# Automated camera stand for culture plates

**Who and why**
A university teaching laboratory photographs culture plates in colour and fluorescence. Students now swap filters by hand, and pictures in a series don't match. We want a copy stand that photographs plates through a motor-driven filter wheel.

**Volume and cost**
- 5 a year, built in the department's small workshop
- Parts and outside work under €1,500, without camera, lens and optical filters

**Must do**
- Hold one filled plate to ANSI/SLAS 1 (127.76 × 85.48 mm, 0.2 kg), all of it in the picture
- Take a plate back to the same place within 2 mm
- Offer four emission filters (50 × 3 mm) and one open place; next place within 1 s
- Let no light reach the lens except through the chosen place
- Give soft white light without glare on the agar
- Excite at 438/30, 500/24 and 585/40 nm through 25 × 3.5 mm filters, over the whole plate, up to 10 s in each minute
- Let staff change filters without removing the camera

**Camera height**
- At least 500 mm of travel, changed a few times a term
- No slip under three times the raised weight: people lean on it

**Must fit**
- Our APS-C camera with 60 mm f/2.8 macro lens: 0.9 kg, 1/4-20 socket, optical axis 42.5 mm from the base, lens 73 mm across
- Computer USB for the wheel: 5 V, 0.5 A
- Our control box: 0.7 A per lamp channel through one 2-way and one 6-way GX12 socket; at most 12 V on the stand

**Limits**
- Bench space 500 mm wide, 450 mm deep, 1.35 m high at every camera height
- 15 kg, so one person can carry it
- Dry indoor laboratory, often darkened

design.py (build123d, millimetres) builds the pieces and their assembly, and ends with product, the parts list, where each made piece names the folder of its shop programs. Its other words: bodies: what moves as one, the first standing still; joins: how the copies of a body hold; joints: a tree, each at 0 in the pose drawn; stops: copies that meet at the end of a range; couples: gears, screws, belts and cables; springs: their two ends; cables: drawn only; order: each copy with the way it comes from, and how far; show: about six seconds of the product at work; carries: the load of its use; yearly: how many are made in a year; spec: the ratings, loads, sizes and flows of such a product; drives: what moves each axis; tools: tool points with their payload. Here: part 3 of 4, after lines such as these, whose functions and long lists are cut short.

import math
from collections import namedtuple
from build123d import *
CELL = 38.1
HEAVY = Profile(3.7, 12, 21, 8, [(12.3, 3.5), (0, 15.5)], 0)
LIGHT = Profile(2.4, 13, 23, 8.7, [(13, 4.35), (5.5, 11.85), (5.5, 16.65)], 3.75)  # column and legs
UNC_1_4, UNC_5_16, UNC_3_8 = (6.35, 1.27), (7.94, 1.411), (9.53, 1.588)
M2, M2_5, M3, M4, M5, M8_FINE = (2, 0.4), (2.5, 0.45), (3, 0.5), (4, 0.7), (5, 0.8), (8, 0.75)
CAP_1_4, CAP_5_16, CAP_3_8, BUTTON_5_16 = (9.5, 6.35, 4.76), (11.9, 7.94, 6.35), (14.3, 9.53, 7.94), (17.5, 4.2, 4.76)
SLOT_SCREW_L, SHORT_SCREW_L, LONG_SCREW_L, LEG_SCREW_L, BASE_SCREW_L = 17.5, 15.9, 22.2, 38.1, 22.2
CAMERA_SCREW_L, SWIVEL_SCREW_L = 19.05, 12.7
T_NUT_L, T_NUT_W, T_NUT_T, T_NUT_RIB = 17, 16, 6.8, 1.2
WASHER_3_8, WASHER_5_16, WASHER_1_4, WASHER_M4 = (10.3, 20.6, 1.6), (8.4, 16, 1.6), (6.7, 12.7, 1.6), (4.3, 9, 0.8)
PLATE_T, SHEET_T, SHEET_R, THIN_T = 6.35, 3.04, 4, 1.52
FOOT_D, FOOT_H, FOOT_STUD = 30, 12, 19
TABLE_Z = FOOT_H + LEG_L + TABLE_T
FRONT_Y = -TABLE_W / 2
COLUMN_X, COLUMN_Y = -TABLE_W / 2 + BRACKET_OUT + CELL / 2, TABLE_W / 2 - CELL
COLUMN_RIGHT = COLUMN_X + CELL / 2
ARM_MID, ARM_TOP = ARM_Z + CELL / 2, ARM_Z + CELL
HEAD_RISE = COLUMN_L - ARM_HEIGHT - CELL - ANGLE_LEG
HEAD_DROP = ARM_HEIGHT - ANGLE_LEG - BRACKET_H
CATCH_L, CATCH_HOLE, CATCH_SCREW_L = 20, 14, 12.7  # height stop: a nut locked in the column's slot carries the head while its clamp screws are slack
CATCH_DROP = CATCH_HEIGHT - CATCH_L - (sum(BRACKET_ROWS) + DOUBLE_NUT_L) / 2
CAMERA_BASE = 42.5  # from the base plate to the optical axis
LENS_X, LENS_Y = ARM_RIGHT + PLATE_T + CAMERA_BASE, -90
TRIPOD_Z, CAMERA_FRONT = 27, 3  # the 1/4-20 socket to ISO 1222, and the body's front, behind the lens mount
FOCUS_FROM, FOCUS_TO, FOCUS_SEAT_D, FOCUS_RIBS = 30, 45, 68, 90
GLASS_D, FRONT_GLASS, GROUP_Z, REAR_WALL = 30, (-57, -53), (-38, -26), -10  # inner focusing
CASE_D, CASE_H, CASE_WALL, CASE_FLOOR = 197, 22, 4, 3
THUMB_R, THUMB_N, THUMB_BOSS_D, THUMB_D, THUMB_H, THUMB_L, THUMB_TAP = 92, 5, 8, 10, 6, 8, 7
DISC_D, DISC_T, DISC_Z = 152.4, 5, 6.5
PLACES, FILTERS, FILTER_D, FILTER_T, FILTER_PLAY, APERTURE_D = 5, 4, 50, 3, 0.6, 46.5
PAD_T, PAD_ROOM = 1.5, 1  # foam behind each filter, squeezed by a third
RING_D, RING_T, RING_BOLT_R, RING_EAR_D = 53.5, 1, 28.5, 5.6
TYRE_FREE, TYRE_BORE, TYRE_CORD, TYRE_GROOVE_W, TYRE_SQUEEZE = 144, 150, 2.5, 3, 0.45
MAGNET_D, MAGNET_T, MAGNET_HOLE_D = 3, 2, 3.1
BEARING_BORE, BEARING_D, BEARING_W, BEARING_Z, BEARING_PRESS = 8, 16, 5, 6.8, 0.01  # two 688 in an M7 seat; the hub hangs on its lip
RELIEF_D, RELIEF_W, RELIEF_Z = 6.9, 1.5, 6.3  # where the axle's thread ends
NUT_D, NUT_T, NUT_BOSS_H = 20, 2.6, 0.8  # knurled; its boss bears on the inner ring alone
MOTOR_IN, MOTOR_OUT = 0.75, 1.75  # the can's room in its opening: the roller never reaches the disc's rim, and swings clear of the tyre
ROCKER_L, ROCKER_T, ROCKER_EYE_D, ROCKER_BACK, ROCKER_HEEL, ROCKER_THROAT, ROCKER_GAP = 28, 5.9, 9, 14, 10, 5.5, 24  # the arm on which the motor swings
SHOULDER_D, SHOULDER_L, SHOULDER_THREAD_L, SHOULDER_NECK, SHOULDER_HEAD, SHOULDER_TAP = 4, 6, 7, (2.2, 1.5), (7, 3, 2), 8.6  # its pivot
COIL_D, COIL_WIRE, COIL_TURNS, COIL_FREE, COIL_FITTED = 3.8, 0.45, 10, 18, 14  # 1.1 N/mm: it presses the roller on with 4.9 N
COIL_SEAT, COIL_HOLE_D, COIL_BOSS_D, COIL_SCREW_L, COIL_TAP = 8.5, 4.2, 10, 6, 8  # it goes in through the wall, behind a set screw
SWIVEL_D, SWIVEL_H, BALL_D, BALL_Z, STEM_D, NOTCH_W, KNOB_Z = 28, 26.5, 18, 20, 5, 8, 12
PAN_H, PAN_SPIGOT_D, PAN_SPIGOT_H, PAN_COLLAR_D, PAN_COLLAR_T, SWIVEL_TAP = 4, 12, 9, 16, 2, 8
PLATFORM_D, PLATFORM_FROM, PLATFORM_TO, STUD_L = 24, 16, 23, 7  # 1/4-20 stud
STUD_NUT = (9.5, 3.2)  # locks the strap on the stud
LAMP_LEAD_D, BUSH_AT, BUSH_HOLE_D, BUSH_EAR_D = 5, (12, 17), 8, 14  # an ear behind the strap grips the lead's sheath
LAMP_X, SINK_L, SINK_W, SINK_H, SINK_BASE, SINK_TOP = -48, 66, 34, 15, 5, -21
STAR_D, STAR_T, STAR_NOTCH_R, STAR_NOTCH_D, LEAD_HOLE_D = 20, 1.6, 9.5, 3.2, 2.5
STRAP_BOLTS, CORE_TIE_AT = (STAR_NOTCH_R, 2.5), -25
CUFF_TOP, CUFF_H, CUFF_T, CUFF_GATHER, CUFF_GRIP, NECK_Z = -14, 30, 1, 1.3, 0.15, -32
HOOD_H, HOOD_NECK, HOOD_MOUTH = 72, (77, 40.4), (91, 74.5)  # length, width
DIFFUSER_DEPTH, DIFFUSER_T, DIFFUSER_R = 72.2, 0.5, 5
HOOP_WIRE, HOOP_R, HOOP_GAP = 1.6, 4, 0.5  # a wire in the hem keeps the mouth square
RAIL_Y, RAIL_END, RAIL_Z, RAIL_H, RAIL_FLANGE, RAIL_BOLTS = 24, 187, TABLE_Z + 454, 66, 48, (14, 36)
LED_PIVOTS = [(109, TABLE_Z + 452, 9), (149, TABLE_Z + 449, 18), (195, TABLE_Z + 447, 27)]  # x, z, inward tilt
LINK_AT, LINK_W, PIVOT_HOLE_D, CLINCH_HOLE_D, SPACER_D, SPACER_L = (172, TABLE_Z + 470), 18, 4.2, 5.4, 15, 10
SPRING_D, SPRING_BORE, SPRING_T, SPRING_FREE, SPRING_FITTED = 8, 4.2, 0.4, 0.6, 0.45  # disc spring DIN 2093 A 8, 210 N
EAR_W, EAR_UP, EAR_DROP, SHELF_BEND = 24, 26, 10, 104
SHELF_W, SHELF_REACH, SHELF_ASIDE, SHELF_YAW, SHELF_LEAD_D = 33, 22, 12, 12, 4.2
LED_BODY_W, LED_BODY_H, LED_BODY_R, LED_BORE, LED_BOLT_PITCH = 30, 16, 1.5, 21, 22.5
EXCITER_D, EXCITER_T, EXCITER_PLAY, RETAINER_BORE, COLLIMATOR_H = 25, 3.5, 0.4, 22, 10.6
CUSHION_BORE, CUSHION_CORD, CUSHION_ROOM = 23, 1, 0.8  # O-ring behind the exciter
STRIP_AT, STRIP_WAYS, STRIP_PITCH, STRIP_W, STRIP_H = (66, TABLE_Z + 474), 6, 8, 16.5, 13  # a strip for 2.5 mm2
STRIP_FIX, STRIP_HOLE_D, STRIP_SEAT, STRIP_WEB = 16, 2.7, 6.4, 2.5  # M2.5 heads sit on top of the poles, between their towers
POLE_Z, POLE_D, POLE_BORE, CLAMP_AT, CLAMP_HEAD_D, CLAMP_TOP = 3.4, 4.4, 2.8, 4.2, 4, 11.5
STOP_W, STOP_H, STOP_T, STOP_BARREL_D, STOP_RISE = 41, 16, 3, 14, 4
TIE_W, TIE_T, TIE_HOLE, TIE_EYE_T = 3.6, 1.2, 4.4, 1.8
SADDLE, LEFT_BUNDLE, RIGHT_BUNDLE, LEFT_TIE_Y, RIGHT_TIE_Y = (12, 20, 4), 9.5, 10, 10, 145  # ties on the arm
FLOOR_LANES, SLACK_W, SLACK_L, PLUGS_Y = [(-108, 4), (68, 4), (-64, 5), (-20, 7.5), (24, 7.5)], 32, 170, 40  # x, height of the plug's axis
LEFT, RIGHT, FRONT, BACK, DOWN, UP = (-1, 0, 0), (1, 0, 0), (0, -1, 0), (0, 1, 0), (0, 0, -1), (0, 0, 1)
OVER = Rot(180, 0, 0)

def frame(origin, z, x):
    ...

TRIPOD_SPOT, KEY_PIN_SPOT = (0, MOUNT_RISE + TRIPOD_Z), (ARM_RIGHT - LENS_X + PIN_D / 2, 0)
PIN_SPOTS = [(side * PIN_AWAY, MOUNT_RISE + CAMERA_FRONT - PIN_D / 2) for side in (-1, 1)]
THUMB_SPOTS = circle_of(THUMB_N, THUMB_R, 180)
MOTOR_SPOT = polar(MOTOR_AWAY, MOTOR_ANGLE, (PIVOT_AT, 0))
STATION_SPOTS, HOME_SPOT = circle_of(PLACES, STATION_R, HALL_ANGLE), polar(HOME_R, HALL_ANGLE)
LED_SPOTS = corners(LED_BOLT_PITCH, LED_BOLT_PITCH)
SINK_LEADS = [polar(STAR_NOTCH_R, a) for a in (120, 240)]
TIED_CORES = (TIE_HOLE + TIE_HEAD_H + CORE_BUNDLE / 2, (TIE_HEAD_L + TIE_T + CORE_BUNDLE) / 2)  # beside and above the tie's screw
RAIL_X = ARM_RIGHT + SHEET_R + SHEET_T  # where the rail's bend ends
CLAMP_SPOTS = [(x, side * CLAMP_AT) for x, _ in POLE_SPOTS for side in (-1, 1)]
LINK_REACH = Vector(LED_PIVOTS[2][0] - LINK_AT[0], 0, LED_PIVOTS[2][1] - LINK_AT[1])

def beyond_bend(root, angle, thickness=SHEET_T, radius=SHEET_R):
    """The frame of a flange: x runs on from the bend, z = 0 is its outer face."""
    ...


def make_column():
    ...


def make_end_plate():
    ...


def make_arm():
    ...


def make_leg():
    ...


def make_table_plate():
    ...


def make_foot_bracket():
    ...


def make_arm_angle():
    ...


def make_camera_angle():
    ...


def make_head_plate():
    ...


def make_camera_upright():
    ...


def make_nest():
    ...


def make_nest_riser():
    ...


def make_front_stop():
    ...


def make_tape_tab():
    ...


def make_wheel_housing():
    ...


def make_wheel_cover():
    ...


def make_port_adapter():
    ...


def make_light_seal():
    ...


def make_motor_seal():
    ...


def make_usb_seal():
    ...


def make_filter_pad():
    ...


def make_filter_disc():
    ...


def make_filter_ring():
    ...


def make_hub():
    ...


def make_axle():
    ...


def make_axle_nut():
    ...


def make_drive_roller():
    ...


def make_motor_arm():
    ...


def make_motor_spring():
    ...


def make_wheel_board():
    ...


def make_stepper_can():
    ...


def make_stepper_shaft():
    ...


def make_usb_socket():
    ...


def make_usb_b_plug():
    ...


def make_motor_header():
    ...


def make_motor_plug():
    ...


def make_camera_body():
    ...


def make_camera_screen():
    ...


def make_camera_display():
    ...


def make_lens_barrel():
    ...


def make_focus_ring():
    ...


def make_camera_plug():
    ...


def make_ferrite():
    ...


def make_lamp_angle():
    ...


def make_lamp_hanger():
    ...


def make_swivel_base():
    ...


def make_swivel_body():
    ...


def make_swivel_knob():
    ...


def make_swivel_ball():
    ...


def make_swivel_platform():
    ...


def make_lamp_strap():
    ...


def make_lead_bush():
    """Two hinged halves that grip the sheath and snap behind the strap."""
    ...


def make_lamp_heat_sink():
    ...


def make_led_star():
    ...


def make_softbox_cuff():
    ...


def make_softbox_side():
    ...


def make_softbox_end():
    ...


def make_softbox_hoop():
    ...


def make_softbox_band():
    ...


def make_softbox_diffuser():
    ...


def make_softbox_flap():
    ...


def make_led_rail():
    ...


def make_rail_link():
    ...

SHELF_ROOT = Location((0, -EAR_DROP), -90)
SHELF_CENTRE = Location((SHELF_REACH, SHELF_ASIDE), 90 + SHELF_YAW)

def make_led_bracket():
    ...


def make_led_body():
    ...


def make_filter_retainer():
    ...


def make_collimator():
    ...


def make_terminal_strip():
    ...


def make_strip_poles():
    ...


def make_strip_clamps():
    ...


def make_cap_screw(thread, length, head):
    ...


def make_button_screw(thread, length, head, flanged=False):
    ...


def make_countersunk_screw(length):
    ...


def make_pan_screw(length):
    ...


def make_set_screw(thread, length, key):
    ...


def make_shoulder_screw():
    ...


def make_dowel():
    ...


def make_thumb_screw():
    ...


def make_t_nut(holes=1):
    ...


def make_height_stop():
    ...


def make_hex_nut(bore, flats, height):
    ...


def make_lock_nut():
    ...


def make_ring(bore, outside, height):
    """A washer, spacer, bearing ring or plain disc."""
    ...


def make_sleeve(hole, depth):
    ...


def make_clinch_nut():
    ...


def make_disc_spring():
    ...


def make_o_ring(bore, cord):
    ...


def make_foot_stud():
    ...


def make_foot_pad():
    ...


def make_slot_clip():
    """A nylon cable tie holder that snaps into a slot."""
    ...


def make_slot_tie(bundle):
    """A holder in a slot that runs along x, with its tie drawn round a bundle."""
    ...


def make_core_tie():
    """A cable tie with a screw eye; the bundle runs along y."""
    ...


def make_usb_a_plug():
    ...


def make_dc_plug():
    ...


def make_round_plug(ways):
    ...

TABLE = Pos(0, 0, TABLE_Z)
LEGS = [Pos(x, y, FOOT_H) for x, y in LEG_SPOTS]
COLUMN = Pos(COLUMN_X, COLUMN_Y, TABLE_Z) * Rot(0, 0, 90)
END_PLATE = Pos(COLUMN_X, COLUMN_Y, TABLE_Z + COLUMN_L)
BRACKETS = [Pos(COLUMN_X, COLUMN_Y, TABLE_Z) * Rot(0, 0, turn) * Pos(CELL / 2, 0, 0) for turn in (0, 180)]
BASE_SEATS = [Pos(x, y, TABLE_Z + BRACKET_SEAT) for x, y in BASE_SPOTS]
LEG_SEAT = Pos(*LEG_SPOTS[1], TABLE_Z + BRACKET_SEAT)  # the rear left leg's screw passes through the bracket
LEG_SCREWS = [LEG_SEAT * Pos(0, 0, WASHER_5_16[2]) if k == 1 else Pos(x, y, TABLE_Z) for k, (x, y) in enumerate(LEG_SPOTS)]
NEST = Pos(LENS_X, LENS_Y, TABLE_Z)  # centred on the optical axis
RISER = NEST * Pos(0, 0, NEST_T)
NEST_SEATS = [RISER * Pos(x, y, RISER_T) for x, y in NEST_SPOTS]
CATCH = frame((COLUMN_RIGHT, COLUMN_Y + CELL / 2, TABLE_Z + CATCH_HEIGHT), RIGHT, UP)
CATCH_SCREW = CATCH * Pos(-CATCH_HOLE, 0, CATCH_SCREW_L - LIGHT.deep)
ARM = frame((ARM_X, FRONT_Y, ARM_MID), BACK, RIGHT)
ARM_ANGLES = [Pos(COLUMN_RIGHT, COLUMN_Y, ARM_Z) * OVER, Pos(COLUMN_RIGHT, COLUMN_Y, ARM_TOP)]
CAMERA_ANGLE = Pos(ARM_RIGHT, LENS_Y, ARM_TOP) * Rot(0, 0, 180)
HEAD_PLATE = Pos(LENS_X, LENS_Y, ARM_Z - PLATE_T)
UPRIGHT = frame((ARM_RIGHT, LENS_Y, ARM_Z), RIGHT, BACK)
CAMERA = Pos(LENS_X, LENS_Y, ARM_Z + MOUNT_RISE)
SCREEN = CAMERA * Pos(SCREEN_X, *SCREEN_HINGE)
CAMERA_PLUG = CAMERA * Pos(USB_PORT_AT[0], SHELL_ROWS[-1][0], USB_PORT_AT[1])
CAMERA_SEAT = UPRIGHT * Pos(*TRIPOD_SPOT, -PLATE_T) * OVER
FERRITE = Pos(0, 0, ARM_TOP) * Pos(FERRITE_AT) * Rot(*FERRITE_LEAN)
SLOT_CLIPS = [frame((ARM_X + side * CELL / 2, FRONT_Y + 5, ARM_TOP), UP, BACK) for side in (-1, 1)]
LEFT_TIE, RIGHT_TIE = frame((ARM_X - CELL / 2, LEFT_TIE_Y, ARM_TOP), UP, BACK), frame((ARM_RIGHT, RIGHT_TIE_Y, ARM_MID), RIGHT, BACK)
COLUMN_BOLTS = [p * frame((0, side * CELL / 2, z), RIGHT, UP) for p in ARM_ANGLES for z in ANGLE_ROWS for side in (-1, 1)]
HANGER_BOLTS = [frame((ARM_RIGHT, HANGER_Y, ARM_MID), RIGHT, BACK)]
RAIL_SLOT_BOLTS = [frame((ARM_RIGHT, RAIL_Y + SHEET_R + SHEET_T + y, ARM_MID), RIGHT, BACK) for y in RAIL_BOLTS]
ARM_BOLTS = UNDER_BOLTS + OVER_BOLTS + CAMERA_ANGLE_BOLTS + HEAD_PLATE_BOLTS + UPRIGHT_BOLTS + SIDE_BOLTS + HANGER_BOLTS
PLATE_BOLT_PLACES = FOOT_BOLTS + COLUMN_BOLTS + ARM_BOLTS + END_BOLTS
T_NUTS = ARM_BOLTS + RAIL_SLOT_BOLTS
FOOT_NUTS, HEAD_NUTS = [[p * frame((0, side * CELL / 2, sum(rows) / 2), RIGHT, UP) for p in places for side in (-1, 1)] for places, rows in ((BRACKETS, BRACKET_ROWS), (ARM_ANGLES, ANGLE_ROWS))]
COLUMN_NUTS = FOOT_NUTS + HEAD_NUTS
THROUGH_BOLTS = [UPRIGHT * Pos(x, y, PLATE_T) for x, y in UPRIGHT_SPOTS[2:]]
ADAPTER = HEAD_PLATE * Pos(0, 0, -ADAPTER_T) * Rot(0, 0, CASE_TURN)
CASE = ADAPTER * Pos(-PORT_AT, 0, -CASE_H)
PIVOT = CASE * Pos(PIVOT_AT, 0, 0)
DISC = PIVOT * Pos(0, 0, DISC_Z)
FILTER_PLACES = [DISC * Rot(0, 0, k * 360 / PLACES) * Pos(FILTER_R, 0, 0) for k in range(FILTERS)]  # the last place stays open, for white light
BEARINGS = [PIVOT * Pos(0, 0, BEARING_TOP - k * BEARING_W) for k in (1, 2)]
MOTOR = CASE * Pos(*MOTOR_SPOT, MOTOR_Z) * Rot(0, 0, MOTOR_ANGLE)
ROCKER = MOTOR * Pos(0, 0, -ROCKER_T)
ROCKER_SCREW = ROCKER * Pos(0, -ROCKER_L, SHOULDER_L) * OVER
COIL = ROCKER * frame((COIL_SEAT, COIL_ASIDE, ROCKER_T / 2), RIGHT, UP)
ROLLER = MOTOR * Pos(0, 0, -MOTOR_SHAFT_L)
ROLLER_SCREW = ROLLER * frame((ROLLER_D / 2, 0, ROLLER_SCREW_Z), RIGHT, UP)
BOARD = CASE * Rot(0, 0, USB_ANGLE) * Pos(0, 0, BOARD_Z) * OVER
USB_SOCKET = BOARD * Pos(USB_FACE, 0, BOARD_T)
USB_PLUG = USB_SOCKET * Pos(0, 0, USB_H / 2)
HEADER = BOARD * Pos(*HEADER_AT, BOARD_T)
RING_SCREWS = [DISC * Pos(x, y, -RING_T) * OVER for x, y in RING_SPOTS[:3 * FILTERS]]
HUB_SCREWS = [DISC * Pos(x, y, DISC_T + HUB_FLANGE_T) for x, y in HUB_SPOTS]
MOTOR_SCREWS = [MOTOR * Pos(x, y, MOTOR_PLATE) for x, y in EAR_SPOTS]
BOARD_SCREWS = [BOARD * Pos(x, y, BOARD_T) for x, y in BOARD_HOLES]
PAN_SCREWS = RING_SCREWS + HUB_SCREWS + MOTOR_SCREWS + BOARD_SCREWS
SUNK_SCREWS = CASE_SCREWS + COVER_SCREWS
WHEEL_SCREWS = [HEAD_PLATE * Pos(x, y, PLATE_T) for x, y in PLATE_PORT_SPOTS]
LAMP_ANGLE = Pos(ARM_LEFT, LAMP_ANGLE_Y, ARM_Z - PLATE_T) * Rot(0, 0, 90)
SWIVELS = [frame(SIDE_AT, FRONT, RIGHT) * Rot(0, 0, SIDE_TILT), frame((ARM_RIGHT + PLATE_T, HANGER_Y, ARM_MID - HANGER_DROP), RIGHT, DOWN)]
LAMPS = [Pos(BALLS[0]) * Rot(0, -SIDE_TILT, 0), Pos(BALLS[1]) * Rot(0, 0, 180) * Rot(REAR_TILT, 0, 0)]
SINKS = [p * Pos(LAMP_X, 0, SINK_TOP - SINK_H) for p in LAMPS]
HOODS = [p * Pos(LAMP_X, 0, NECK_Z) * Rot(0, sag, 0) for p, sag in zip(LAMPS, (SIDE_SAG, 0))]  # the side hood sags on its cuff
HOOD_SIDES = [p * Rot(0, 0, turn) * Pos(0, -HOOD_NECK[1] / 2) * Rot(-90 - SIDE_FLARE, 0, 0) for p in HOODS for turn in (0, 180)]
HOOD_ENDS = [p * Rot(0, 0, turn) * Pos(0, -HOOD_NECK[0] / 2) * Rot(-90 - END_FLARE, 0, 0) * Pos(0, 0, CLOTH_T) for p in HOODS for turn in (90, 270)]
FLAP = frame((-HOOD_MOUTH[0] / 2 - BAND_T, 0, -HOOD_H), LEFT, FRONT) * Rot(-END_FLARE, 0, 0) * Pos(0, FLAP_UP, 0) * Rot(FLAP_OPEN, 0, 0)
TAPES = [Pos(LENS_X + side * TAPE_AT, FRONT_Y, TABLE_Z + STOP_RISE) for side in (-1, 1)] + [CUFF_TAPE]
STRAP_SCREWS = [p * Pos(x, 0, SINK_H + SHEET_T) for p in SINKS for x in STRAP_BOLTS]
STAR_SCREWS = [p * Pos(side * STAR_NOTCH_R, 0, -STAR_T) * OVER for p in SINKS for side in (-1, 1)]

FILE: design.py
STRAPS = [p * frame((-PLATFORM_TO, 0, 0), LEFT, FRONT) for p in LAMPS]
BUSHES = [p * Pos(-BUSH_AT[0], BUSH_AT[1]) * OVER for p in STRAPS]
CORE_TIES = [p * Pos(CORE_TIE_AT, 0, SINK_H) for p in SINKS]
SINK_SLEEVES = [p * Pos(x, y, 0) for p in SINKS for x, y in SINK_LEADS]

# Places: fluorescence lamps
RAIL = frame((RAIL_X, RAIL_Y, RAIL_Z), BACK, RIGHT)
LINK = frame((LINK_AT[0], RAIL_Y + SHEET_T, LINK_AT[1]), BACK, LINK_REACH)
LED_EARS = [frame((x, RAIL_Y - SPACER_L + SHEET_T * (x > RAIL_END), z), FRONT, RIGHT) * Rot(0, 0, -tilt) for x, z, tilt in LED_PIVOTS]
LEDS = [p * beyond_bend(SHELF_ROOT, SHELF_BEND) * SHELF_CENTRE for p in LED_EARS]
PIVOT_SEATS = [p * Pos(0, 0, -SPACER_L - SHEET_T) * OVER for p in LED_EARS]
RETAINER_SCREWS = [p * Pos(x, y, -LED_BODY_H - THIN_T) * OVER for p in LEDS for x, y in LED_SPOTS]
SHELF_SCREWS = [p * Pos(x, y, SHEET_T) for p in LEDS for x, y in LED_SPOTS[::2]]
SHELF_SLEEVES = [p * Pos(side * STAR_NOTCH_R, 0, 0) for p in LEDS for side in (-1, 1)]
STRIP = RAIL * Pos(STRIP_AT[0] - RAIL_X, RAIL_Z - STRIP_AT[1], SHEET_T)
STRIP_SCREWS = [STRIP * Pos(side * STRIP_FIX, 0, STRIP_SEAT) for side in (-1, 1)]
M3_SCREWS = STRAP_SCREWS + STAR_SCREWS

# Places: the plugs for the control box and the computer lie under the table
FLOOR_PLUGS = [frame((x + SLACK_W, PLUGS_Y, z), UP, BACK) for x, z in FLOOR_LANES]
PLUG_AXIS = Rot(0, 90, 0)

if __name__ == "__main__":
    leg, bracket, arm_angle, t_nut, double_nut = make_leg(), make_foot_bracket(), make_arm_angle(), make_t_nut(), make_t_nut(2)
    slot_screw, short_screw, long_screw = [make_button_screw(UNC_5_16, length, BUTTON_5_16, True) for length in (SLOT_SCREW_L, SHORT_SCREW_L, LONG_SCREW_L)]
    leg_screw, base_screw, swivel_screw = make_cap_screw(UNC_5_16, LEG_SCREW_L, CAP_5_16), make_cap_screw(UNC_3_8, BASE_SCREW_L, CAP_3_8), make_cap_screw(UNC_1_4, SWIVEL_SCREW_L, CAP_1_4)
    m3_screw, m4_screw, m4_cap = make_button_screw(M3, 8, (5.7, 1.65, 2)), make_button_screw(M4, 8, (7.6, 2.2, 2.5)), make_cap_screw(M4, 8, (7, 4, 3))
    pan_screw, sunk_screw, thumb_screw, star, filter_ring = make_pan_screw(5), make_countersunk_screw(8), make_thumb_screw(), make_led_star(), make_filter_ring()
    swivel, knob, ball, strap, sink, cuff = make_swivel_body(), make_swivel_knob(), make_swivel_ball(), make_lamp_strap(), make_lamp_heat_sink(), make_softbox_cuff()
    hood_side, hood_end, hoop, band, dowel, magnet = make_softbox_side(), make_softbox_end(), make_softbox_hoop(), make_softbox_band(), make_dowel(), make_ring(0, MAGNET_D, MAGNET_T)
    led_bracket, led_body, retainer = make_led_bracket(), make_led_body(), make_filter_retainer()
    emitter, exciter = make_ring(0, FILTER_D, FILTER_T), make_ring(0, EXCITER_D, EXCITER_T)

    assembly = Compound(children=[
        TABLE * make_table_plate(),  # Table plate-1
        *[p * leg for p in LEGS],  # Leg
        *[p * make_foot_stud() for p in LEGS],  # Foot stud
        *[p * make_foot_pad() for p in LEGS],  # Foot pad
        *[p * leg_screw for p in LEG_SCREWS],  # Leg screw
        LEG_SEAT * make_ring(*WASHER_5_16),  # Leg washer-1
        COLUMN * make_column(),  # Column-1
        END_PLATE * make_end_plate(),  # End plate-1
        *[p * bracket for p in BRACKETS],  # Foot bracket
        *[p * make_ring(*WASHER_3_8) for p in BASE_SEATS],  # Base washer
        *[p * Pos(0, 0, WASHER_3_8[2]) * base_screw for p in BASE_SEATS],  # Base screw
        *[p * Pos(0, 0, -LIGHT.lip) * double_nut for p in COLUMN_NUTS],  # Double T-nut
        *[p * Pos(0, 0, -HEAVY.lip) * t_nut for p in T_NUTS],  # T-nut
        *[p * Pos(0, 0, PLATE_T) * slot_screw for p in PLATE_BOLT_PLACES],  # Slot screw
        CATCH * Pos(0, 0, -LIGHT.lip) * make_height_stop(),  # Height stop-1
        CATCH_SCREW * make_set_screw(UNC_1_4, CATCH_SCREW_L, 3.18),  # Height stop screw-1
        NEST * make_nest(),  # Nest-1
        RISER * make_nest_riser(),  # Nest riser-1
        *[p * make_ring(*WASHER_M4) for p in NEST_SEATS],  # Nest washer
        *[p * Pos(0, 0, WASHER_M4[2]) * make_cap_screw(M4, 16, (7, 4, 3)) for p in NEST_SEATS],  # Nest screw
        Pos(LENS_X, FRONT_Y, TABLE_Z + STOP_RISE - STOP_H) * make_front_stop(),  # Front stop-1
        *[p * make_tape_tab() for p in TAPES],  # Tape tab

        ARM * make_arm(),  # Arm-1
        *[p * arm_angle for p in ARM_ANGLES],  # Arm angle
        *[p * make_slot_clip() for p in SLOT_CLIPS],  # Slot clip
        LEFT_TIE * make_slot_tie(LEFT_BUNDLE),  # Left cable tie-1
        RIGHT_TIE * make_slot_tie(RIGHT_BUNDLE),  # Right cable tie-1
        HEAD_PLATE * make_head_plate(),  # Head plate-1
        CAMERA_ANGLE * make_camera_angle(),  # Camera angle-1
        UPRIGHT * make_camera_upright(),  # Camera upright-1
        *[p * long_screw for p in THROUGH_BOLTS],  # Upright screw
        *[p * Pos(0, 0, -2 * PLATE_T) * OVER * make_hex_nut(UNC_5_16[0], 12.7, 6.7) for p in THROUGH_BOLTS],  # Upright nut
        *[UPRIGHT * Pos(x, y, 0) * dowel for x, y in PIN_SPOTS],  # Camera pin
        HEAD_PLATE * Pos(*KEY_PIN_SPOT, 0) * dowel,  # Key pin-1
        CAMERA_SEAT * make_ring(*WASHER_1_4),  # Camera washer-1
        CAMERA_SEAT * Pos(0, 0, WASHER_1_4[2]) * make_cap_screw(UNC_1_4, CAMERA_SCREW_L, CAP_1_4),  # Camera screw-1
        CAMERA * make_camera_body(),  # Camera body-1
        SCREEN * make_camera_screen(),  # Camera screen-1
        SCREEN * make_camera_display(),  # Camera display-1
        CAMERA * make_lens_barrel(),  # Lens-1
        CAMERA * make_focus_ring(),  # Focus ring-1
        CAMERA * Pos(0, 0, FRONT_GLASS[0]) * make_ring(0, GLASS_D, FRONT_GLASS[1] - FRONT_GLASS[0]),  # Front glass-1
        CAMERA * Pos(0, 0, GROUP_Z[0]) * make_ring(0, GLASS_D - 0.06, GROUP_Z[1] - GROUP_Z[0]),  # Focus group-1
        CAMERA_PLUG * make_camera_plug(),  # Camera USB plug-1
        FERRITE * make_ferrite(),  # Ferrite-1
        HEAD_PLATE * Pos(0, 0, PLATE_T) * make_light_seal(),  # Light seal-1

        ADAPTER * make_port_adapter(),  # Port adapter-1
        CASE * make_wheel_housing(),  # Wheel housing-1
        CASE * make_wheel_cover(),  # Wheel cover-1
        *[CASE * Pos(x, y, 0) * OVER * thumb_screw for x, y in THUMB_SPOTS],  # Thumb screw
        *[p * sunk_screw for p in SUNK_SCREWS],  # Case screw
        *[p * make_countersunk_screw(12) for p in WHEEL_SCREWS],  # Wheel screw
        PIVOT * make_axle(),  # Axle-1
        PIVOT * Pos(0, 0, CASE_H) * m3_screw,  # Axle screw, thread lock-1
        PIVOT * Pos(0, 0, BEARING_Z - NUT_T - NUT_BOSS_H) * make_axle_nut(),  # Axle nut-1
        *[p * make_ring(BEARING_BORE, 10.6, BEARING_W) for p in BEARINGS],  # Bearing inner ring
        *[p * make_ring(10.7, BEARING_D, BEARING_W) for p in BEARINGS],  # Bearing outer ring
        DISC * make_hub(),  # Hub-1
        DISC * make_filter_disc(),  # Filter disc-1
        DISC * Pos(0, 0, DISC_T / 2) * make_o_ring(TYRE_BORE, TYRE_CORD),  # Rim tyre-1
        DISC * Pos(*HOME_SPOT, DISC_T - MAGNET_T) * magnet,  # Home magnet-1
        *[DISC * Pos(x, y, DISC_T - MAGNET_T) * magnet for x, y in STATION_SPOTS],  # Station magnet
        *[p * Pos(0, 0, FILTER_T + (PAD_ROOM - PAD_T) / 2) * make_filter_pad() for p in FILTER_PLACES],  # Filter pad
        FILTER_PLACES[0] * emitter,  # Cyan filter-1
        FILTER_PLACES[1] * emitter,  # Green filter-1
        FILTER_PLACES[2] * emitter,  # Yellow filter-1
        FILTER_PLACES[3] * emitter,  # Red filter-1
        *[p * Pos(0, 0, -RING_T) * filter_ring for p in FILTER_PLACES],  # Filter ring
        *[p * pan_screw for p in PAN_SCREWS],  # Pan screw
        MOTOR * make_stepper_can(),  # Wheel stepper-1
        CASE * Pos(*MOTOR_SPOT, CASE_H) * make_motor_seal(),  # Motor seal-1
        MOTOR * make_stepper_shaft(),  # Stepper shaft-1
        ROLLER * make_drive_roller(),  # Drive roller-1
        ROLLER_SCREW * make_set_screw(M2, 3, 0.9),  # Roller screw-1
        ROCKER * make_motor_arm(),  # Motor arm-1
        ROCKER_SCREW * make_shoulder_screw(),  # Shoulder screw-1
        COIL * make_motor_spring(),  # Motor spring-1
        COIL * Pos(0, 0, COIL_FITTED + COIL_SCREW_L) * make_set_screw(M5, COIL_SCREW_L, 2.5),  # Spring screw, thread lock-1
        BOARD * make_wheel_board(),  # Wheel board-1
        USB_SOCKET * make_usb_socket(),  # USB socket-1
        USB_SOCKET * make_usb_seal(),  # Socket seal-1
        USB_PLUG * make_usb_b_plug(),  # Wheel USB plug-1
        HEADER * make_motor_header(),  # Motor header-1
        HEADER * make_motor_plug(),  # Motor plug-1

        LAMP_ANGLE * make_lamp_angle(),  # Lamp angle-1
        HANGER_BOLTS[0] * make_lamp_hanger(),  # Lamp hanger-1
        *[p * make_swivel_base() for p in SWIVELS],  # Swivel base
        *[p * swivel for p in SWIVELS],  # Swivel body
        *[p * frame((SWIVEL_D / 2, 0, KNOB_Z), RIGHT, (0, 1, 1)) * knob for p in SWIVELS],  # Swivel knob
        *[p * Pos(0, 0, -PLATE_T) * OVER * swivel_screw for p in SWIVELS],  # Swivel screw
        *[p * ball for p in LAMPS],  # Swivel ball
        *[p * make_swivel_platform() for p in STRAPS],  # Swivel platform
        *[p * strap for p in STRAPS],  # Lamp strap
        *[p * make_lead_bush() for p in BUSHES],  # Strain relief
        *[p * Pos(0, 0, SHEET_T) * make_hex_nut(UNC_1_4[0], *STUD_NUT) for p in STRAPS],  # Stud nut
        *[p * sink for p in SINKS],  # Lamp heat sink
        *[p * make_sleeve(LEAD_HOLE_D, SINK_BASE) for p in SINK_SLEEVES],  # Sink grommet
        *[p * frame((0, *TIED_CORES), BACK, UP) * make_core_tie() for p in CORE_TIES],  # Core tie
        *[p * Pos(0, 0, TIE_EYE_T) * m4_screw for p in CORE_TIES],  # Tie screw
        *[p * star for p in SINKS],  # White LED
        *[p * m3_screw for p in M3_SCREWS],  # Button screw
        *[p * Pos(LAMP_X, 0, CUFF_TOP) * cuff for p in LAMPS],  # Softbox cuff
        *[p * hood_side for p in HOOD_SIDES],  # Softbox side
        *[p * hood_end for p in HOOD_ENDS],  # Softbox end
        *[p * Pos(0, 0, HOOP_WIRE / 2 - DIFFUSER_DEPTH) * hoop for p in HOODS],  # Softbox hoop
        *[p * band for p in HOODS],  # Softbox band
        *[p * Pos(0, 0, -DIFFUSER_DEPTH - DIFFUSER_T) * make_softbox_diffuser() for p in HOODS],  # Softbox diffuser
        *[p * FLAP * make_softbox_flap() for p in HOODS],  # Softbox flap

        RAIL * make_led_rail(),  # LED rail-1
        *[p * Pos(0, 0, SHEET_T) * make_ring(*WASHER_5_16) for p in RAIL_SLOT_BOLTS],  # Rail washer
        *[p * Pos(0, 0, SHEET_T + WASHER_5_16[2]) * short_screw for p in RAIL_SLOT_BOLTS],  # Rail screw
        LINK * make_rail_link(),  # Rail link-1
        LINK * Pos(0, 0, -SHEET_T) * OVER * make_cap_screw((8, 1.25), 16, (13, 8, 6)),  # Link screw-1
        LINK * Pos(0, 0, SHEET_T) * make_lock_nut(),  # Link nut-1
        STRIP * make_terminal_strip(),  # Terminal strip-1
        STRIP * make_strip_poles(),  # Strip poles-1
        STRIP * make_strip_clamps(),  # Strip clamps-1
        *[p * make_cap_screw(M2_5, 10, (4.5, 2.5, 2)) for p in STRIP_SCREWS],  # Strip screw
        *[p * led_bracket for p in LED_EARS],  # LED bracket
        *[p * Pos(0, 0, SHEET_T) * make_clinch_nut() for p in LED_EARS],  # Clinch nut
        *[p * OVER * make_ring(WASHER_M4[0], SPACER_D, SPACER_L) for p in LED_EARS],  # Pivot spacer
        *[p * make_ring(*WASHER_M4) for p in PIVOT_SEATS],  # Pivot washer
        *[p * Pos(0, 0, WASHER_M4[2]) * make_disc_spring() for p in PIVOT_SEATS],  # Pivot spring
        *[p * Pos(0, 0, WASHER_M4[2] + SPRING_FITTED) * make_cap_screw(M4, 20, (7, 4, 3)) for p in PIVOT_SEATS],  # Pivot screw
        *[p * make_sleeve(SHELF_LEAD_D, SHEET_T) for p in SHELF_SLEEVES],  # Shelf grommet
        LEDS[0] * star,  # Blue LED-1
        LEDS[1] * star,  # Cyan LED-1
        LEDS[2] * star,  # Amber LED-1
        *[p * Pos(0, 0, -STAR_T) * make_collimator() for p in LEDS],  # Collimator
        *[p * led_body for p in LEDS],  # LED body
        *[p * m4_screw for p in SHELF_SCREWS],  # Shelf screw
        *[p * Pos(0, 0, EXCITER_T + CUSHION_ROOM / 2 - LED_BODY_H) * make_o_ring(CUSHION_BORE, CUSHION_CORD) for p in LEDS],  # Exciter O-ring
        LEDS[0] * Pos(0, 0, -LED_BODY_H) * exciter,  # Blue exciter-1
        LEDS[1] * Pos(0, 0, -LED_BODY_H) * exciter,  # Cyan exciter-1
        LEDS[2] * Pos(0, 0, -LED_BODY_H) * exciter,  # Amber exciter-1
        *[p * Pos(0, 0, -LED_BODY_H - THIN_T) * retainer for p in LEDS],  # Filter retainer
        *[p * m4_cap for p in RETAINER_SCREWS],  # Retainer screw

        *[p * make_usb_a_plug() for p in FLOOR_PLUGS[:2]],  # Computer plug
        FLOOR_PLUGS[2] * PLUG_AXIS * make_dc_plug(),  # Camera supply plug-1
        FLOOR_PLUGS[3] * PLUG_AXIS * make_round_plug(2),  # Side lamp plug-1
        FLOOR_PLUGS[4] * PLUG_AXIS * make_round_plug(6),  # Lamp plug-1
    ])


def each(name, *numbers):
    return [f"{name}-{n}" for n in numbers]


def first(*names):
    return [f"{name}-1" for name in names]


def all_of(name, places):
    return each(name, *range(1, len(places) + 1))


def those(name, places, chosen):
    """The copies of a piece that stand at the chosen ones of its places."""
    return [f"{name}-{k + 1}" for k, place in enumerate(places) if any(place is one for one in chosen)]


def made(material, finish, *threads, **more):
    return {"material": material, "finish": finish, **({"threads": list(threads)} if threads else {}), **more}


def bought(name, material, finish, grams, *threads, **more):
    return {"bought": name, "grams": grams, **made(material, finish, *threads, **more)}


def standard(name, finish="blackened steel"):
    return {"bought": name, "finish": finish}


def thread(size, start, end, male=False):
    return {"male": male, "d": size[0], "pitch": size[1], "from": list(start), "to": list(end)}


def inch_screw(name, size, length, grams, finish="blackened steel"):
    return bought(name, "alloy steel 42CrMo4", finish, grams, thread(size, (0, 0, 0), (0, 0, -length), True))


def point(place, *local):
    return list((place * Pos(*local)).position if local else place.position)


def way(place, local=UP):
    return list((place * Pos(local)).position - place.position)


def put(names, place, local=UP, travel=30, **more):
    """A step of the assembly: the copies come in along a direction of that place."""
    return {"put": names, "from": way(place, local), "travel": travel, **more}


def screwed(name, places, chosen=None, travel=30):
    return [put(those(name, places, [p]), p, UP, travel) for p in chosen or places]


def bolted(bolts):
    return screwed("Slot screw", PLATE_BOLT_PLACES, bolts)


def slid_in(bolts, end, travel):
    return put(those("T-nut", T_NUTS, bolts), TABLE, end, travel)


def on(body, place, *points):
    return [(body, (place * Pos(p)).position) for p in points]


def cable(d, finish, *runs):
    bodies, spots = zip(*[station for run in runs for station in run])
    chords = [b - a for a, b in zip(spots, spots[1:])]
    ways = [chords[0], *[a / a.length ** 2 + b / b.length ** 2 for a, b in zip(chords, chords[1:])], chords[-1]]
    return {"d": d, "finish": finish, "through": [[body, list(p), list(w.normalized())] for body, p, w in zip(bodies, spots, ways)]}


ALUMINIUM, EXTRUDED, SHEET_ALLOY = "aluminium 6061-T6", "aluminium 6063-T6", "aluminium 5052-H32"
BARE, CLEAR_ANODISED, BLACK_ANODISED, BLACK = "aluminium", "anodised aluminium", "black anodised", "black plastic"
CAMERA_NAME = "digital reflex camera, APS-C, with swing-out screen and 7.4 V 2 A mains coupler"
LENS_NAME = "macro lens 60 mm f/2.8, EF-S mount, with ultrasonic focus motor and encoder"
SWIVEL_NAME = "mini ball head with pan base and lock knob, 1/4-20, 2 kg"
STEPPER_NAME = "can stack stepper motor 25 mm, unipolar, 48 steps, 5 V 20 ohm, neodymium rotor, 12 mN m, 3 mm shaft with flat"
FOOT_NAME = "levelling foot 30 mm, rubber pad, 5/16-18 stud"
STRIP_NAME = "terminal strip, 6 poles, 2.5 mm2, 450 V, 24 A"
EMITTERS = {"Cyan": ("479/40", "#39b7d6"), "Green": ("525/39", "#4dbb5a"), "Yellow": ("535/22", "#c9cf3c"), "Red": ("630/38", "#c0281e")}  # centre and width of the band in nm, tint
COLOURS = {"Blue": (440, "438/30", "#9db4d9"), "Cyan": (498, "500/24", "#a5cfd0"), "Amber": (585, "585/40", "#d9cf9d")}  # the LED's peak, in the middle of its exciter's band; the sheen
SIDES = ("side", "rear")

PIECES = {
    "Table plate": made(ALUMINIUM, BARE), "Leg": made(EXTRUDED, CLEAR_ANODISED), "Column": made(EXTRUDED, CLEAR_ANODISED), "Arm": made(EXTRUDED, CLEAR_ANODISED),
    "Foot bracket": made(EXTRUDED, CLEAR_ANODISED), "Arm angle": made(EXTRUDED, CLEAR_ANODISED), "Camera angle": made(EXTRUDED, CLEAR_ANODISED), "Lamp angle": made(EXTRUDED, CLEAR_ANODISED),
    "Head plate": made(ALUMINIUM, CLEAR_ANODISED), "End plate": made(ALUMINIUM, CLEAR_ANODISED), "Camera upright": made(ALUMINIUM, CLEAR_ANODISED), "Lamp hanger": made(ALUMINIUM, BARE),
    "Nest": made(SHEET_ALLOY, BLACK_ANODISED), "Nest riser": made("acrylic", BLACK), "Front stop": made("PETG", "#d8d6b0 plastic"),
    "Port adapter": made(ALUMINIUM, BLACK_ANODISED), "Wheel housing": made(ALUMINIUM, BLACK_ANODISED), "Wheel cover": made(SHEET_ALLOY, BLACK_ANODISED),
    "Filter disc": made(ALUMINIUM, BLACK_ANODISED), "Filter ring": made("acetal (POM)", BLACK), "Hub": made(ALUMINIUM, BARE), "Axle": made("stainless steel 303", "stainless steel", thread(M8_FINE, (0, 0, SHEET_T), (0, 0, RELIEF_Z), True)),
    "Drive roller": made("brass C360", "brass"), "Light seal": made("foam", "black foam"), "Wheel board": made("FR4", "green plastic"),
    "Lamp strap": made(SHEET_ALLOY, BARE, thread(UNC_1_4, (0, 0, 0), (0, 0, SHEET_T))), "Lamp heat sink": made(EXTRUDED, BARE),
    "Softbox side": made("fabric", "black fabric"), "Softbox diffuser": made("fabric", "white fabric"), "Softbox flap": made("fabric", "black fabric"),
    "LED rail": made(SHEET_ALLOY, BARE), "Rail link": made(SHEET_ALLOY, BARE), "LED bracket": made(SHEET_ALLOY, BARE), "LED body": made(ALUMINIUM, BARE), "Filter retainer": made(SHEET_ALLOY, BARE),
    "Motor seal": made("foam", "black foam"), "Filter pad": made("foam", "black foam"),
    "Motor arm": made(ALUMINIUM, BLACK_ANODISED), "Motor spring": made("spring steel", "steel"), "Axle nut": made("brass C360", "brass", thread(M8_FINE, (0, 0, 0), (0, 0, NUT_T + NUT_BOSS_H))),
    "Softbox end": made("fabric", "black fabric"), "Softbox hoop": made("stainless spring steel 301", "stainless steel"),
}
for piece_name, piece in PIECES.items():
    piece["folder"] = piece_name.lower().replace(" ", "_")

PIECES |= {
    "Foot stud": bought(FOOT_NAME, "mild steel S235", "zinc steel", 17, thread(UNC_5_16, (0, 0, 0), (0, 0, FOOT_STUD), True)),
    "Foot pad": bought(FOOT_NAME, "rubber", "black rubber", 7),
    "Leg screw": inch_screw("socket cap screw 5/16-18 x 1-1/2", UNC_5_16, LEG_SCREW_L, 18),
    "Base screw": inch_screw("socket cap screw 3/8-16 x 7/8", UNC_3_8, BASE_SCREW_L, 20),
    "Camera screw": inch_screw("socket cap screw 1/4-20 x 3/4", UNC_1_4, CAMERA_SCREW_L, 7),
    "Swivel screw": inch_screw("socket cap screw 1/4-20 x 1/2", UNC_1_4, SWIVEL_SCREW_L, 5.5, "zinc steel"),
    "Slot screw": inch_screw("flanged button head socket screw 5/16-18 x 11/16", UNC_5_16, SLOT_SCREW_L, 9.5),
    "Rail screw": inch_screw("flanged button head socket screw 5/16-18 x 5/8", UNC_5_16, SHORT_SCREW_L, 9),
    "Upright screw": inch_screw("flanged button head socket screw 5/16-18 x 7/8", UNC_5_16, LONG_SCREW_L, 11),
    "Upright nut": bought("hexagon nut 5/16-18", "mild steel S235", "zinc steel", 5, thread(UNC_5_16, (0, 0, 0), (0, 0, 6.7))),
    "Stud nut": bought("small pattern hexagon nut 1/4-20", "mild steel S235", "zinc steel", 1.2, thread(UNC_1_4, (0, 0, 0), (0, 0, STUD_NUT[1]))),
    "T-nut": bought("slide-in T-nut 5/16-18 for 15 series slots", "mild steel S235", "blackened steel", 10, thread(UNC_5_16, (0, 0, 0), (0, 0, -T_NUT_T))),
    "Double T-nut": bought("slide-in double T-nut 5/16-18 for 15 series slots", "mild steel S235", "blackened steel", 39,
                           *[thread(UNC_5_16, (x, 0, 0), (x, 0, -T_NUT_T)) for x in (-CELL / 2, CELL / 2)]),
    "Height stop": bought("slide-in T-nut 1/4-20, offset thread, for 15 series slots", "mild steel S235", "blackened steel", 14, thread(UNC_1_4, (-CATCH_HOLE, 0, 0), (-CATCH_HOLE, 0, -T_NUT_T))),
    "Height stop screw": inch_screw("socket set screw 1/4-20 x 1/2, flat point", UNC_1_4, CATCH_SCREW_L, 2.3),
    "Shoulder screw": bought("shoulder screw 4 x 6, M3, 12.9", "alloy steel 42CrMo4", "blackened steel", 1.7, thread(M3, (0, 0, -SHOULDER_NECK[1]), (0, 0, -SHOULDER_THREAD_L), True)),
    **{name: bought("plain washer 5/16", "mild steel S235", "blackened steel", 1.8) for name in ("Leg washer", "Rail washer")},
    "Base washer": bought("plain washer 3/8", "mild steel S235", "blackened steel", 3.1),
    "Camera washer": bought("plain washer 1/4", "mild steel S235", "blackened steel", 1.1),
    "Thumb screw": bought("knurled thumb screw M3 x 8", "mild steel S235", "blackened steel", 3.8, thread(M3, (0, 0, 0), (0, 0, -THUMB_L), True)),
    "Nest screw": standard("ISO4762 M4x16"), "Retainer screw": standard("ISO4762 M4x8"), "Pivot screw": standard("ISO4762 M4x20"), "Shelf screw": standard("ISO7380 M4x8", "stainless steel"),
    "Button screw": standard("ISO7380 M3x8"), "Strip screw": standard("ISO4762 M2.5x10"), "Tie screw": standard("ISO7380 M4x8"), "Case screw": standard("ISO10642 M3x8", "stainless steel"), "Wheel screw": standard("ISO10642 M3x12"),
    "Axle screw, thread lock": standard("ISO7380 M3x8"), "Pan screw": standard("ISO7045 M2x5"), "Link screw": standard("ISO4762 M8x16"), "Link nut": standard("ISO7040 M8", "zinc steel"), "Pivot washer": standard("ISO7089 M4", "zinc steel"),
    "Clinch nut": standard("CLINCH M4", "zinc steel"), "Nest washer": standard("ISO7089 M4"), "Roller screw": standard("ISO4026 M2x3"), "Spring screw, thread lock": standard("ISO4026 M5x6"),
    **{name: standard("ISO2338 6x16", "steel") for name in ("Camera pin", "Key pin")}, **{name: standard("MAGNET 3x2", "nickel") for name in ("Home magnet", "Station magnet")},
    "Rim tyre": bought(f"NBR 80 ring {TYRE_FREE} x {TYRE_CORD}, stretched 4% into its groove", "rubber", "black rubber", 2.8), "Exciter O-ring": standard("ORING 23x1", "black rubber"),
    "Bearing inner ring": standard("BEARING 688", "steel"), "Bearing outer ring": standard("BEARING 688", "steel"),
    "Socket seal": bought("self-adhesive foam tape 3 x 1, black", "foam", "black foam", 0.03),
    "Strain relief": bought("strain relief bushing, hole 8, panel 3, round cord 5", "PA6", BLACK, 0.3),
    "Pivot spacer": bought("round spacer M4 x 10, bore 4.3, outside 15, nylon", "PA6", "white plastic", 1.8),
    "Pivot spring": bought("disc spring DIN 2093 A, 8 x 4.2 x 0.4, 210 N", "spring steel 51CrV4", "blackened steel", 0.11, flexible=True),
    "Core tie": bought("screw-mount nylon cable tie, 3.6 wide, M4 eye, drawn tight and cut off", "PA6", BLACK, 0.5),
    **{f"{side} cable tie": bought("cable tie holder for 15 series slots, with a 3.6 mm tie, nylon", "PA6", BLACK, 2) for side in ("Left", "Right")},
    "Sink grommet": bought("silicone sleeve 1.5 x 2.6 x 6", "silicone", "black rubber", 0.03), "Shelf grommet": bought("silicone sleeve 3.2 x 4.3 x 4", "silicone", "black rubber", 0.04),
    "Slot clip": bought("cable tie holder for 15 series slots, nylon", "PA6", "white plastic", 0.7),
    "Tape tab": bought("paper label tape 20 mm", "card", "#d9a0a0 paper", 0.1),
    "Camera body": bought(CAMERA_NAME, "PC", BLACK, 480, thread(UNC_1_4, (-CAMERA_BASE, 0, TRIPOD_Z), (6.5 - CAMERA_BASE, 0, TRIPOD_Z))),
    "Camera screen": bought(CAMERA_NAME, "PC", BLACK, 40), "Camera display": bought(CAMERA_NAME, "glass", "#101226 plastic", 8),
    "Lens": bought(LENS_NAME, "PC", BLACK, 292), "Focus ring": bought(LENS_NAME, "PC", "#1c1c1c plastic", 15),
    "Front glass": bought(LENS_NAME, "glass", "clear", 7), "Focus group": bought(LENS_NAME, "glass", "clear", 21),
    "Camera USB plug": bought("USB plug, mini-B, moulded on a 4 mm cable, 1 A", "PVC", BLACK, 3),
    "Wheel USB plug": bought("USB plug, USB-B, moulded on a 4.5 mm cable, 1.5 A", "PVC", BLACK, 7),
    "Computer plug": bought("USB-A plug of a moulded lead, 1.5 A", "PVC", BLACK, 7),
    "Camera supply plug": bought("DC plug 5.5 x 2.1, moulded on a 3.5 mm cable, 3 A", "PVC", BLACK, 4),
    "Side lamp plug": bought("GX aviation plug GX12-2, 2 contacts, 5 mm cable, 125 V, 5 A", "zinc", "nickel", 12),
    "Lamp plug": bought("GX aviation plug GX12-6, 6 contacts, 5 mm cable, 125 V, 3 A", "zinc", "nickel", 13),
    "Ferrite": bought("snap-on ferrite core for a 4 mm cable", "PA6", BLACK, 20),
    "Terminal strip": bought(STRIP_NAME, "PA6", "white plastic", 5.3),
    "Strip poles": bought(STRIP_NAME, "brass C360", "brass", 5.8, *[thread(M2_5, (x, y, POLE_Z + POLE_BORE / 2), (x, y, POLE_Z + POLE_D / 2)) for x, y in CLAMP_SPOTS]),
    "Strip clamps": bought(STRIP_NAME, "mild steel S235", "zinc steel", 2.3, *[thread(M2_5, (x, y, POLE_Z + POLE_BORE / 2), (x, y, CLAMP_TOP - 0.7 * M2_5[0]), True) for x, y in CLAMP_SPOTS]),
    "Wheel stepper": bought(STEPPER_NAME, "mild steel S235", "zinc steel", 34), "Stepper shaft": bought(STEPPER_NAME, "stainless steel 303", "stainless steel", 1.1),
    "USB socket": bought("USB-B socket, right angle, through hole, 1.5 A", "brass C260", "nickel", 3.5),
    "Motor header": bought("JST PH header S5B-PH-K, 5 ways, 2 A", "PA6", "white plastic", 0.4), "Motor plug": bought("JST PH plug PHR-5, 5 ways, 2 A", "PA6", "white plastic", 0.3),
    "Swivel base": bought(SWIVEL_NAME, ALUMINIUM, BLACK_ANODISED, 7, thread(UNC_1_4, (0, 0, 0), (0, 0, SWIVEL_TAP))),
    "Swivel body": bought(SWIVEL_NAME, ALUMINIUM, BLACK_ANODISED, 24, thread(M4, (SWIVEL_D / 2, 0, KNOB_Z), (SWIVEL_D / 2 - 7, 0, KNOB_Z))),
    "Swivel knob": bought(SWIVEL_NAME, "PA6", BLACK, 3, thread(M4, (0, 0, 4), (0, 0, -7), True)),
    "Swivel ball": bought(SWIVEL_NAME, "stainless steel 303", "chrome", 27, thread(UNC_1_4, (-PLATFORM_FROM, 0, 0), (-PLATFORM_TO - STUD_L, 0, 0), True)),
    "Swivel platform": bought(SWIVEL_NAME, ALUMINIUM, BLACK_ANODISED, 7, thread(UNC_1_4, (0, 0, 0), (0, 0, PLATFORM_FROM - PLATFORM_TO))),
    "Softbox cuff": bought("gathered elastic band 30 mm", "fabric", "black fabric", 4), "Softbox band": bought("nylon binding tape 38 mm", "fabric", "black fabric", 4),
    "White LED": bought("white power LED on a 20 mm star board, 3 V 700 mA", ALUMINIUM, "white paint", 1.6),
    "Collimator": bought("LED collimator 20 mm, 30 degrees", "acrylic", "clear", 2),
    **{f"{name} filter": bought(f"emission filter {nm} nm, 50 x 3, unmounted", "glass", f"{tint} glass", 15) for name, (nm, tint) in EMITTERS.items()},
    **{f"{name} LED": bought(f"power LED {nm} nm on a 20 mm star board, 3 V 700 mA", ALUMINIUM, "white paint", 1.6) for name, (nm, _, _) in COLOURS.items()},
    **{f"{name} exciter": bought(f"excitation filter {nm} nm, 25 x 3.5", "glass", f"{tint} glass", 4.3) for name, (_, nm, tint) in COLOURS.items()},
}

# What moves as one
RINGS, PADS, FILTER_COPIES = all_of("Filter ring", FILTER_PLACES), all_of("Filter pad", FILTER_PLACES), first(*[f"{name} filter" for name in EMITTERS])
INNER_RINGS, OUTER_RINGS = all_of("Bearing inner ring", BEARINGS), all_of("Bearing outer ring", BEARINGS)
CLAMP_NUTS = those("Double T-nut", COLUMN_NUTS, HEAD_NUTS)
PINS, MAGNETS = all_of("Camera pin", PIN_SPOTS), first("Home magnet") + all_of("Station magnet", STATION_SPOTS)
STRIP_COPIES, COIL_SCREW = first("Terminal strip", "Strip poles", "Strip clamps"), "Spring screw, thread lock-1"
LED_MOVES = [f"{name.lower()} tilt" for name in COLOURS]
LED_BODIES = [f"{name.lower()} lamp" for name in COLOURS]
BODIES = {
    "frame": [],
    "head": [*first("Arm", "Head plate", "Camera angle", "Camera upright", "Key pin", "Camera washer", "Camera screw", "Camera body", "Lens", "Front glass", "Camera USB plug", "Light seal",
                    "Port adapter", "Wheel housing", "Wheel cover", "Axle", "Axle nut", "Shoulder screw", "Motor spring", "Wheel board", "USB socket", "Socket seal", "Wheel USB plug", "Motor header", "Motor plug",
                    "Lamp angle", "Lamp hanger", "LED rail", "Rail link", "Link screw", "Link nut", "Left cable tie", "Right cable tie"), *PINS, *STRIP_COPIES, COIL_SCREW,
             *[copy for name in ("Arm angle", "Slot clip", "Upright screw", "Upright nut", "Swivel base", "Swivel screw", "Rail screw", "Rail washer", "Strip screw") for copy in each(name, 1, 2)],
             *all_of("T-nut", T_NUTS), *CLAMP_NUTS, *those("Slot screw", PLATE_BOLT_PLACES, COLUMN_BOLTS + ARM_BOLTS),
             *all_of("Thumb screw", THUMB_SPOTS), *all_of("Case screw", SUNK_SCREWS), *all_of("Wheel screw", WHEEL_SCREWS), *INNER_RINGS,
             *those("Pan screw", PAN_SCREWS, BOARD_SCREWS), "Axle screw, thread lock-1"],
    "height stop": first("Height stop", "Height stop screw"),
    "filter disc": [*first("Hub", "Filter disc", "Rim tyre"), *MAGNETS, *OUTER_RINGS, *PADS, *FILTER_COPIES, *RINGS, *those("Pan screw", PAN_SCREWS, RING_SCREWS + HUB_SCREWS)],
    "motor arm": [*first("Motor arm", "Wheel stepper", "Motor seal"), *those("Pan screw", PAN_SCREWS, MOTOR_SCREWS)],
    "rotor": first("Stepper shaft", "Drive roller", "Roller screw"),
    "focus ring": first("Focus ring"),
    "focus group": first("Focus group"),
    "screen": first("Camera screen", "Camera display"),
    "ferrite": first("Ferrite"),
}
SLOT_TIES = first("Left cable tie", "Right cable tie")
JOINS = [
    ["Front stop-1", "Table plate-1", "glue"], *[[tab, "Nest riser-1", "glue"] for tab in each("Tape tab", 1, 2)], ["Tape tab-3", "Softbox cuff-2", "glue"],
    *[[clip, "Arm-1", "snap"] for clip in all_of("Slot clip", SLOT_CLIPS) + SLOT_TIES],
    *[[pin, "Camera upright-1", "press"] for pin in PINS], ["Key pin-1", "Head plate-1", "press"], ["Light seal-1", "Head plate-1", "glue"], ["Socket seal-1", "USB socket-1", "glue"],
    ["Motor seal-1", "Wheel stepper-1", "press"],  # it slides on the housing as the motor swings
    *[[ring, "Hub-1", "press"] for ring in OUTER_RINGS], *[[copy, "Filter disc-1", "glue"] for copy in MAGNETS],
    ["USB socket-1", "Wheel board-1", "solder"], ["Motor header-1", "Wheel board-1", "solder"],
    ["Lens-1", "Camera body-1", "snap"],  # a bayonet with a sprung locking pin
    ["Camera USB plug-1", "Camera body-1", "press"], ["Wheel USB plug-1", "USB socket-1", "press"], ["Motor plug-1", "Motor header-1", "press"],  # held by sprung contacts, pulled by hand
]
ROCKER_SWING = round(math.degrees(MOTOR_OUT / ROCKER_L), 2)  # until the can meets the side of its opening
JOINTS = [
    {"name": "height", "type": "slide", "on": "frame", "moves": "head", "at": [COLUMN_RIGHT, COLUMN_Y, ARM_MID], "axis": list(UP), "range": [-HEAD_DROP, HEAD_RISE],
     "after": {"height stop": -CATCH_DROP}, "holds_by": [CLAMP_NUTS[0], "Column-1"]},
    {"name": "height stop", "type": "slide", "on": "frame", "moves": "height stop", "at": point(CATCH), "axis": list(UP), "range": [-CATCH_DROP, HEAD_RISE],
     "after": {"height": HEAD_RISE}, "holds_by": ["Height stop-1", "Column-1"]},  # it is set first to lower the head, and pushed up after it to raise it
    {"name": "filter wheel", "type": "hinge", "on": "head", "moves": "filter disc", "at": point(DISC), "axis": list(UP)},
    {"name": "motor swing", "type": "hinge", "on": "head", "moves": "motor arm", "at": point(ROCKER, 0, -ROCKER_L, ROCKER_T / 2), "axis": list(DOWN), "range": [0, ROCKER_SWING]},
    {"name": "roller", "type": "hinge", "on": "motor arm", "moves": "rotor", "at": point(MOTOR), "axis": list(UP)},
    {"name": "focus", "type": "slide", "on": "head", "moves": "focus group", "at": point(CAMERA, 0, 0, GROUP_Z[0]), "axis": list(UP), "range": [FRONT_GLASS[1] - GROUP_Z[0], REAR_WALL - GROUP_Z[1]]},
    {"name": "hand focus", "type": "hinge", "on": "head", "moves": "focus ring", "at": point(CAMERA, 0, 0, -FOCUS_TO), "axis": list(UP), "holds_by": ["Focus ring-1", "Lens-1"]},  # it moves the focus group through the lens's own clutch
    {"name": "screen", "type": "hinge", "on": "head", "moves": "screen", "at": point(SCREEN), "axis": list(RIGHT), "range": [-95, 88], "holds_by": ["Camera screen-1", "Camera body-1"]},  # the screen also twists on its hinge
    {"name": "ferrite", "type": "hinge", "on": "head", "moves": "ferrite", "at": point(FERRITE), "axis": way(FERRITE), "slack": True},
]
LAMP_STEPS, LED_STEPS = [], []
# One knob clamps a ball head's pan and ball, which turn without end; the ranges end where hood, knob or stem meet something, or at a quarter turn for the lead's sake
PAN_RANGES, AIM_AFTER = [[-70, 0], [-30, 90]], [{"side pan": -45}, {}]
AIM_RANGES = [{"tilt": [-7, 60], "lean": [-7, 7], "turn": [-90, 35]}, {"tilt": [-39, 39], "lean": [-30, 35], "turn": [-90, 30]}]
for k, side in enumerate(SIDES):
    base, body, knob_copy, screw, ball_copy, platform, strap_copy, relief, stud_nut, sink_copy, tie, tie_screw, led = [f"{name}-{k + 1}" for name in (
        "Swivel base", "Swivel body", "Swivel knob", "Swivel screw", "Swivel ball", "Swivel platform", "Lamp strap", "Strain relief", "Stud nut", "Lamp heat sink", "Core tie", "Tie screw", "White LED")]
    cuff_copy, hoop_copy, band_copy, diffuser, flap = [f"Softbox {name}-{k + 1}" for name in ("cuff", "hoop", "band", "diffuser", "flap")]
    sides, ends = [each(f"Softbox {name}", 2 * k + 1, 2 * k + 2) for name in ("side", "end")]
    strap_screws, star_screws = [those("Button screw", M3_SCREWS, screws[2 * k:2 * k + 2]) for screws in (STRAP_SCREWS, STAR_SCREWS)]
    bushes = all_of("Sink grommet", SINK_SLEEVES)[2 * k:2 * k + 2]
    BODIES[f"{side} swivel"] = [body, knob_copy]
    BODIES[f"{side} lamp"] = [ball_copy, platform, strap_copy, relief, stud_nut, sink_copy, tie, tie_screw, led, cuff_copy, hoop_copy, band_copy, diffuser, flap, *sides, *ends, *bushes, *strap_screws, *star_screws]
    JOINS += [[cuff_copy, sink_copy, "clamp"],  # elastic, drawn stretched
              *[[copy, panel, "sew"] for panel in sides for copy in (cuff_copy, *ends, diffuser, band_copy)], [flap, band_copy, "sew"],  # the hoop is shut in between panels and diffuser
              [relief, strap_copy, "snap"], *[[bush, sink_copy, "press"] for bush in bushes]]
    JOINTS += [
        {"name": f"{side} pan", "type": "hinge", "on": "head", "moves": f"{side} swivel", "at": point(SWIVELS[k]), "axis": way(SWIVELS[k]), "range": PAN_RANGES[k], "holds_by": [body, base]},
        {"name": f"{side} aim", "type": "ball", "on": f"{side} swivel", "moves": f"{side} lamp", "at": point(LAMPS[k]), "axis": way(LAMPS[k], RIGHT), "range": AIM_RANGES[k], "after": AIM_AFTER[k],
         "holds_by": [ball_copy, body]}]
    LAMP_STEPS += [
        {"group": f"{side} softbox", "steps": [
            {"put": sides}, put(ends, HOODS[k], DOWN, HOOD_H), put([cuff_copy], LAMPS[k]), put([hoop_copy], HOODS[k], DOWN), put([diffuser], HOODS[k], DOWN), {"put": [band_copy], "in_place": "wound"},
            put([flap], HOODS[k] * FLAP)]},
        {"group": f"{side} lamp", "steps": [
            {"put": [base, body, knob_copy, ball_copy, platform]}, put([strap_copy], STRAPS[k]), put([stud_nut], STRAPS[k]), put([relief], BUSHES[k], UP, 10),
            put([sink_copy], LAMPS[k], DOWN), put(strap_screws, LAMPS[k]), put([tie], LAMPS[k]), put([tie_screw], LAMPS[k]),
            put(bushes, LAMPS[k], DOWN), put([led], LAMPS[k], DOWN), put(star_screws, LAMPS[k], DOWN), put([f"@{side} softbox"], LAMPS[k], DOWN, 40)]},
        put([f"@{side} lamp"], SWIVELS[k], UP, 60), put([screw], SWIVELS[k], DOWN)]
BODIES["rear lamp"].append("Tape tab-3")

# Each pivot screw turns with its lamp and is set with thread lock; its disc spring gives 0.3 N m of friction
LED_AFTER = [{"cyan tilt": -20}, {"amber tilt": -30, "blue tilt": 40}, {"blue tilt": 30, "cyan tilt": 20}]  # the neighbours swing aside first
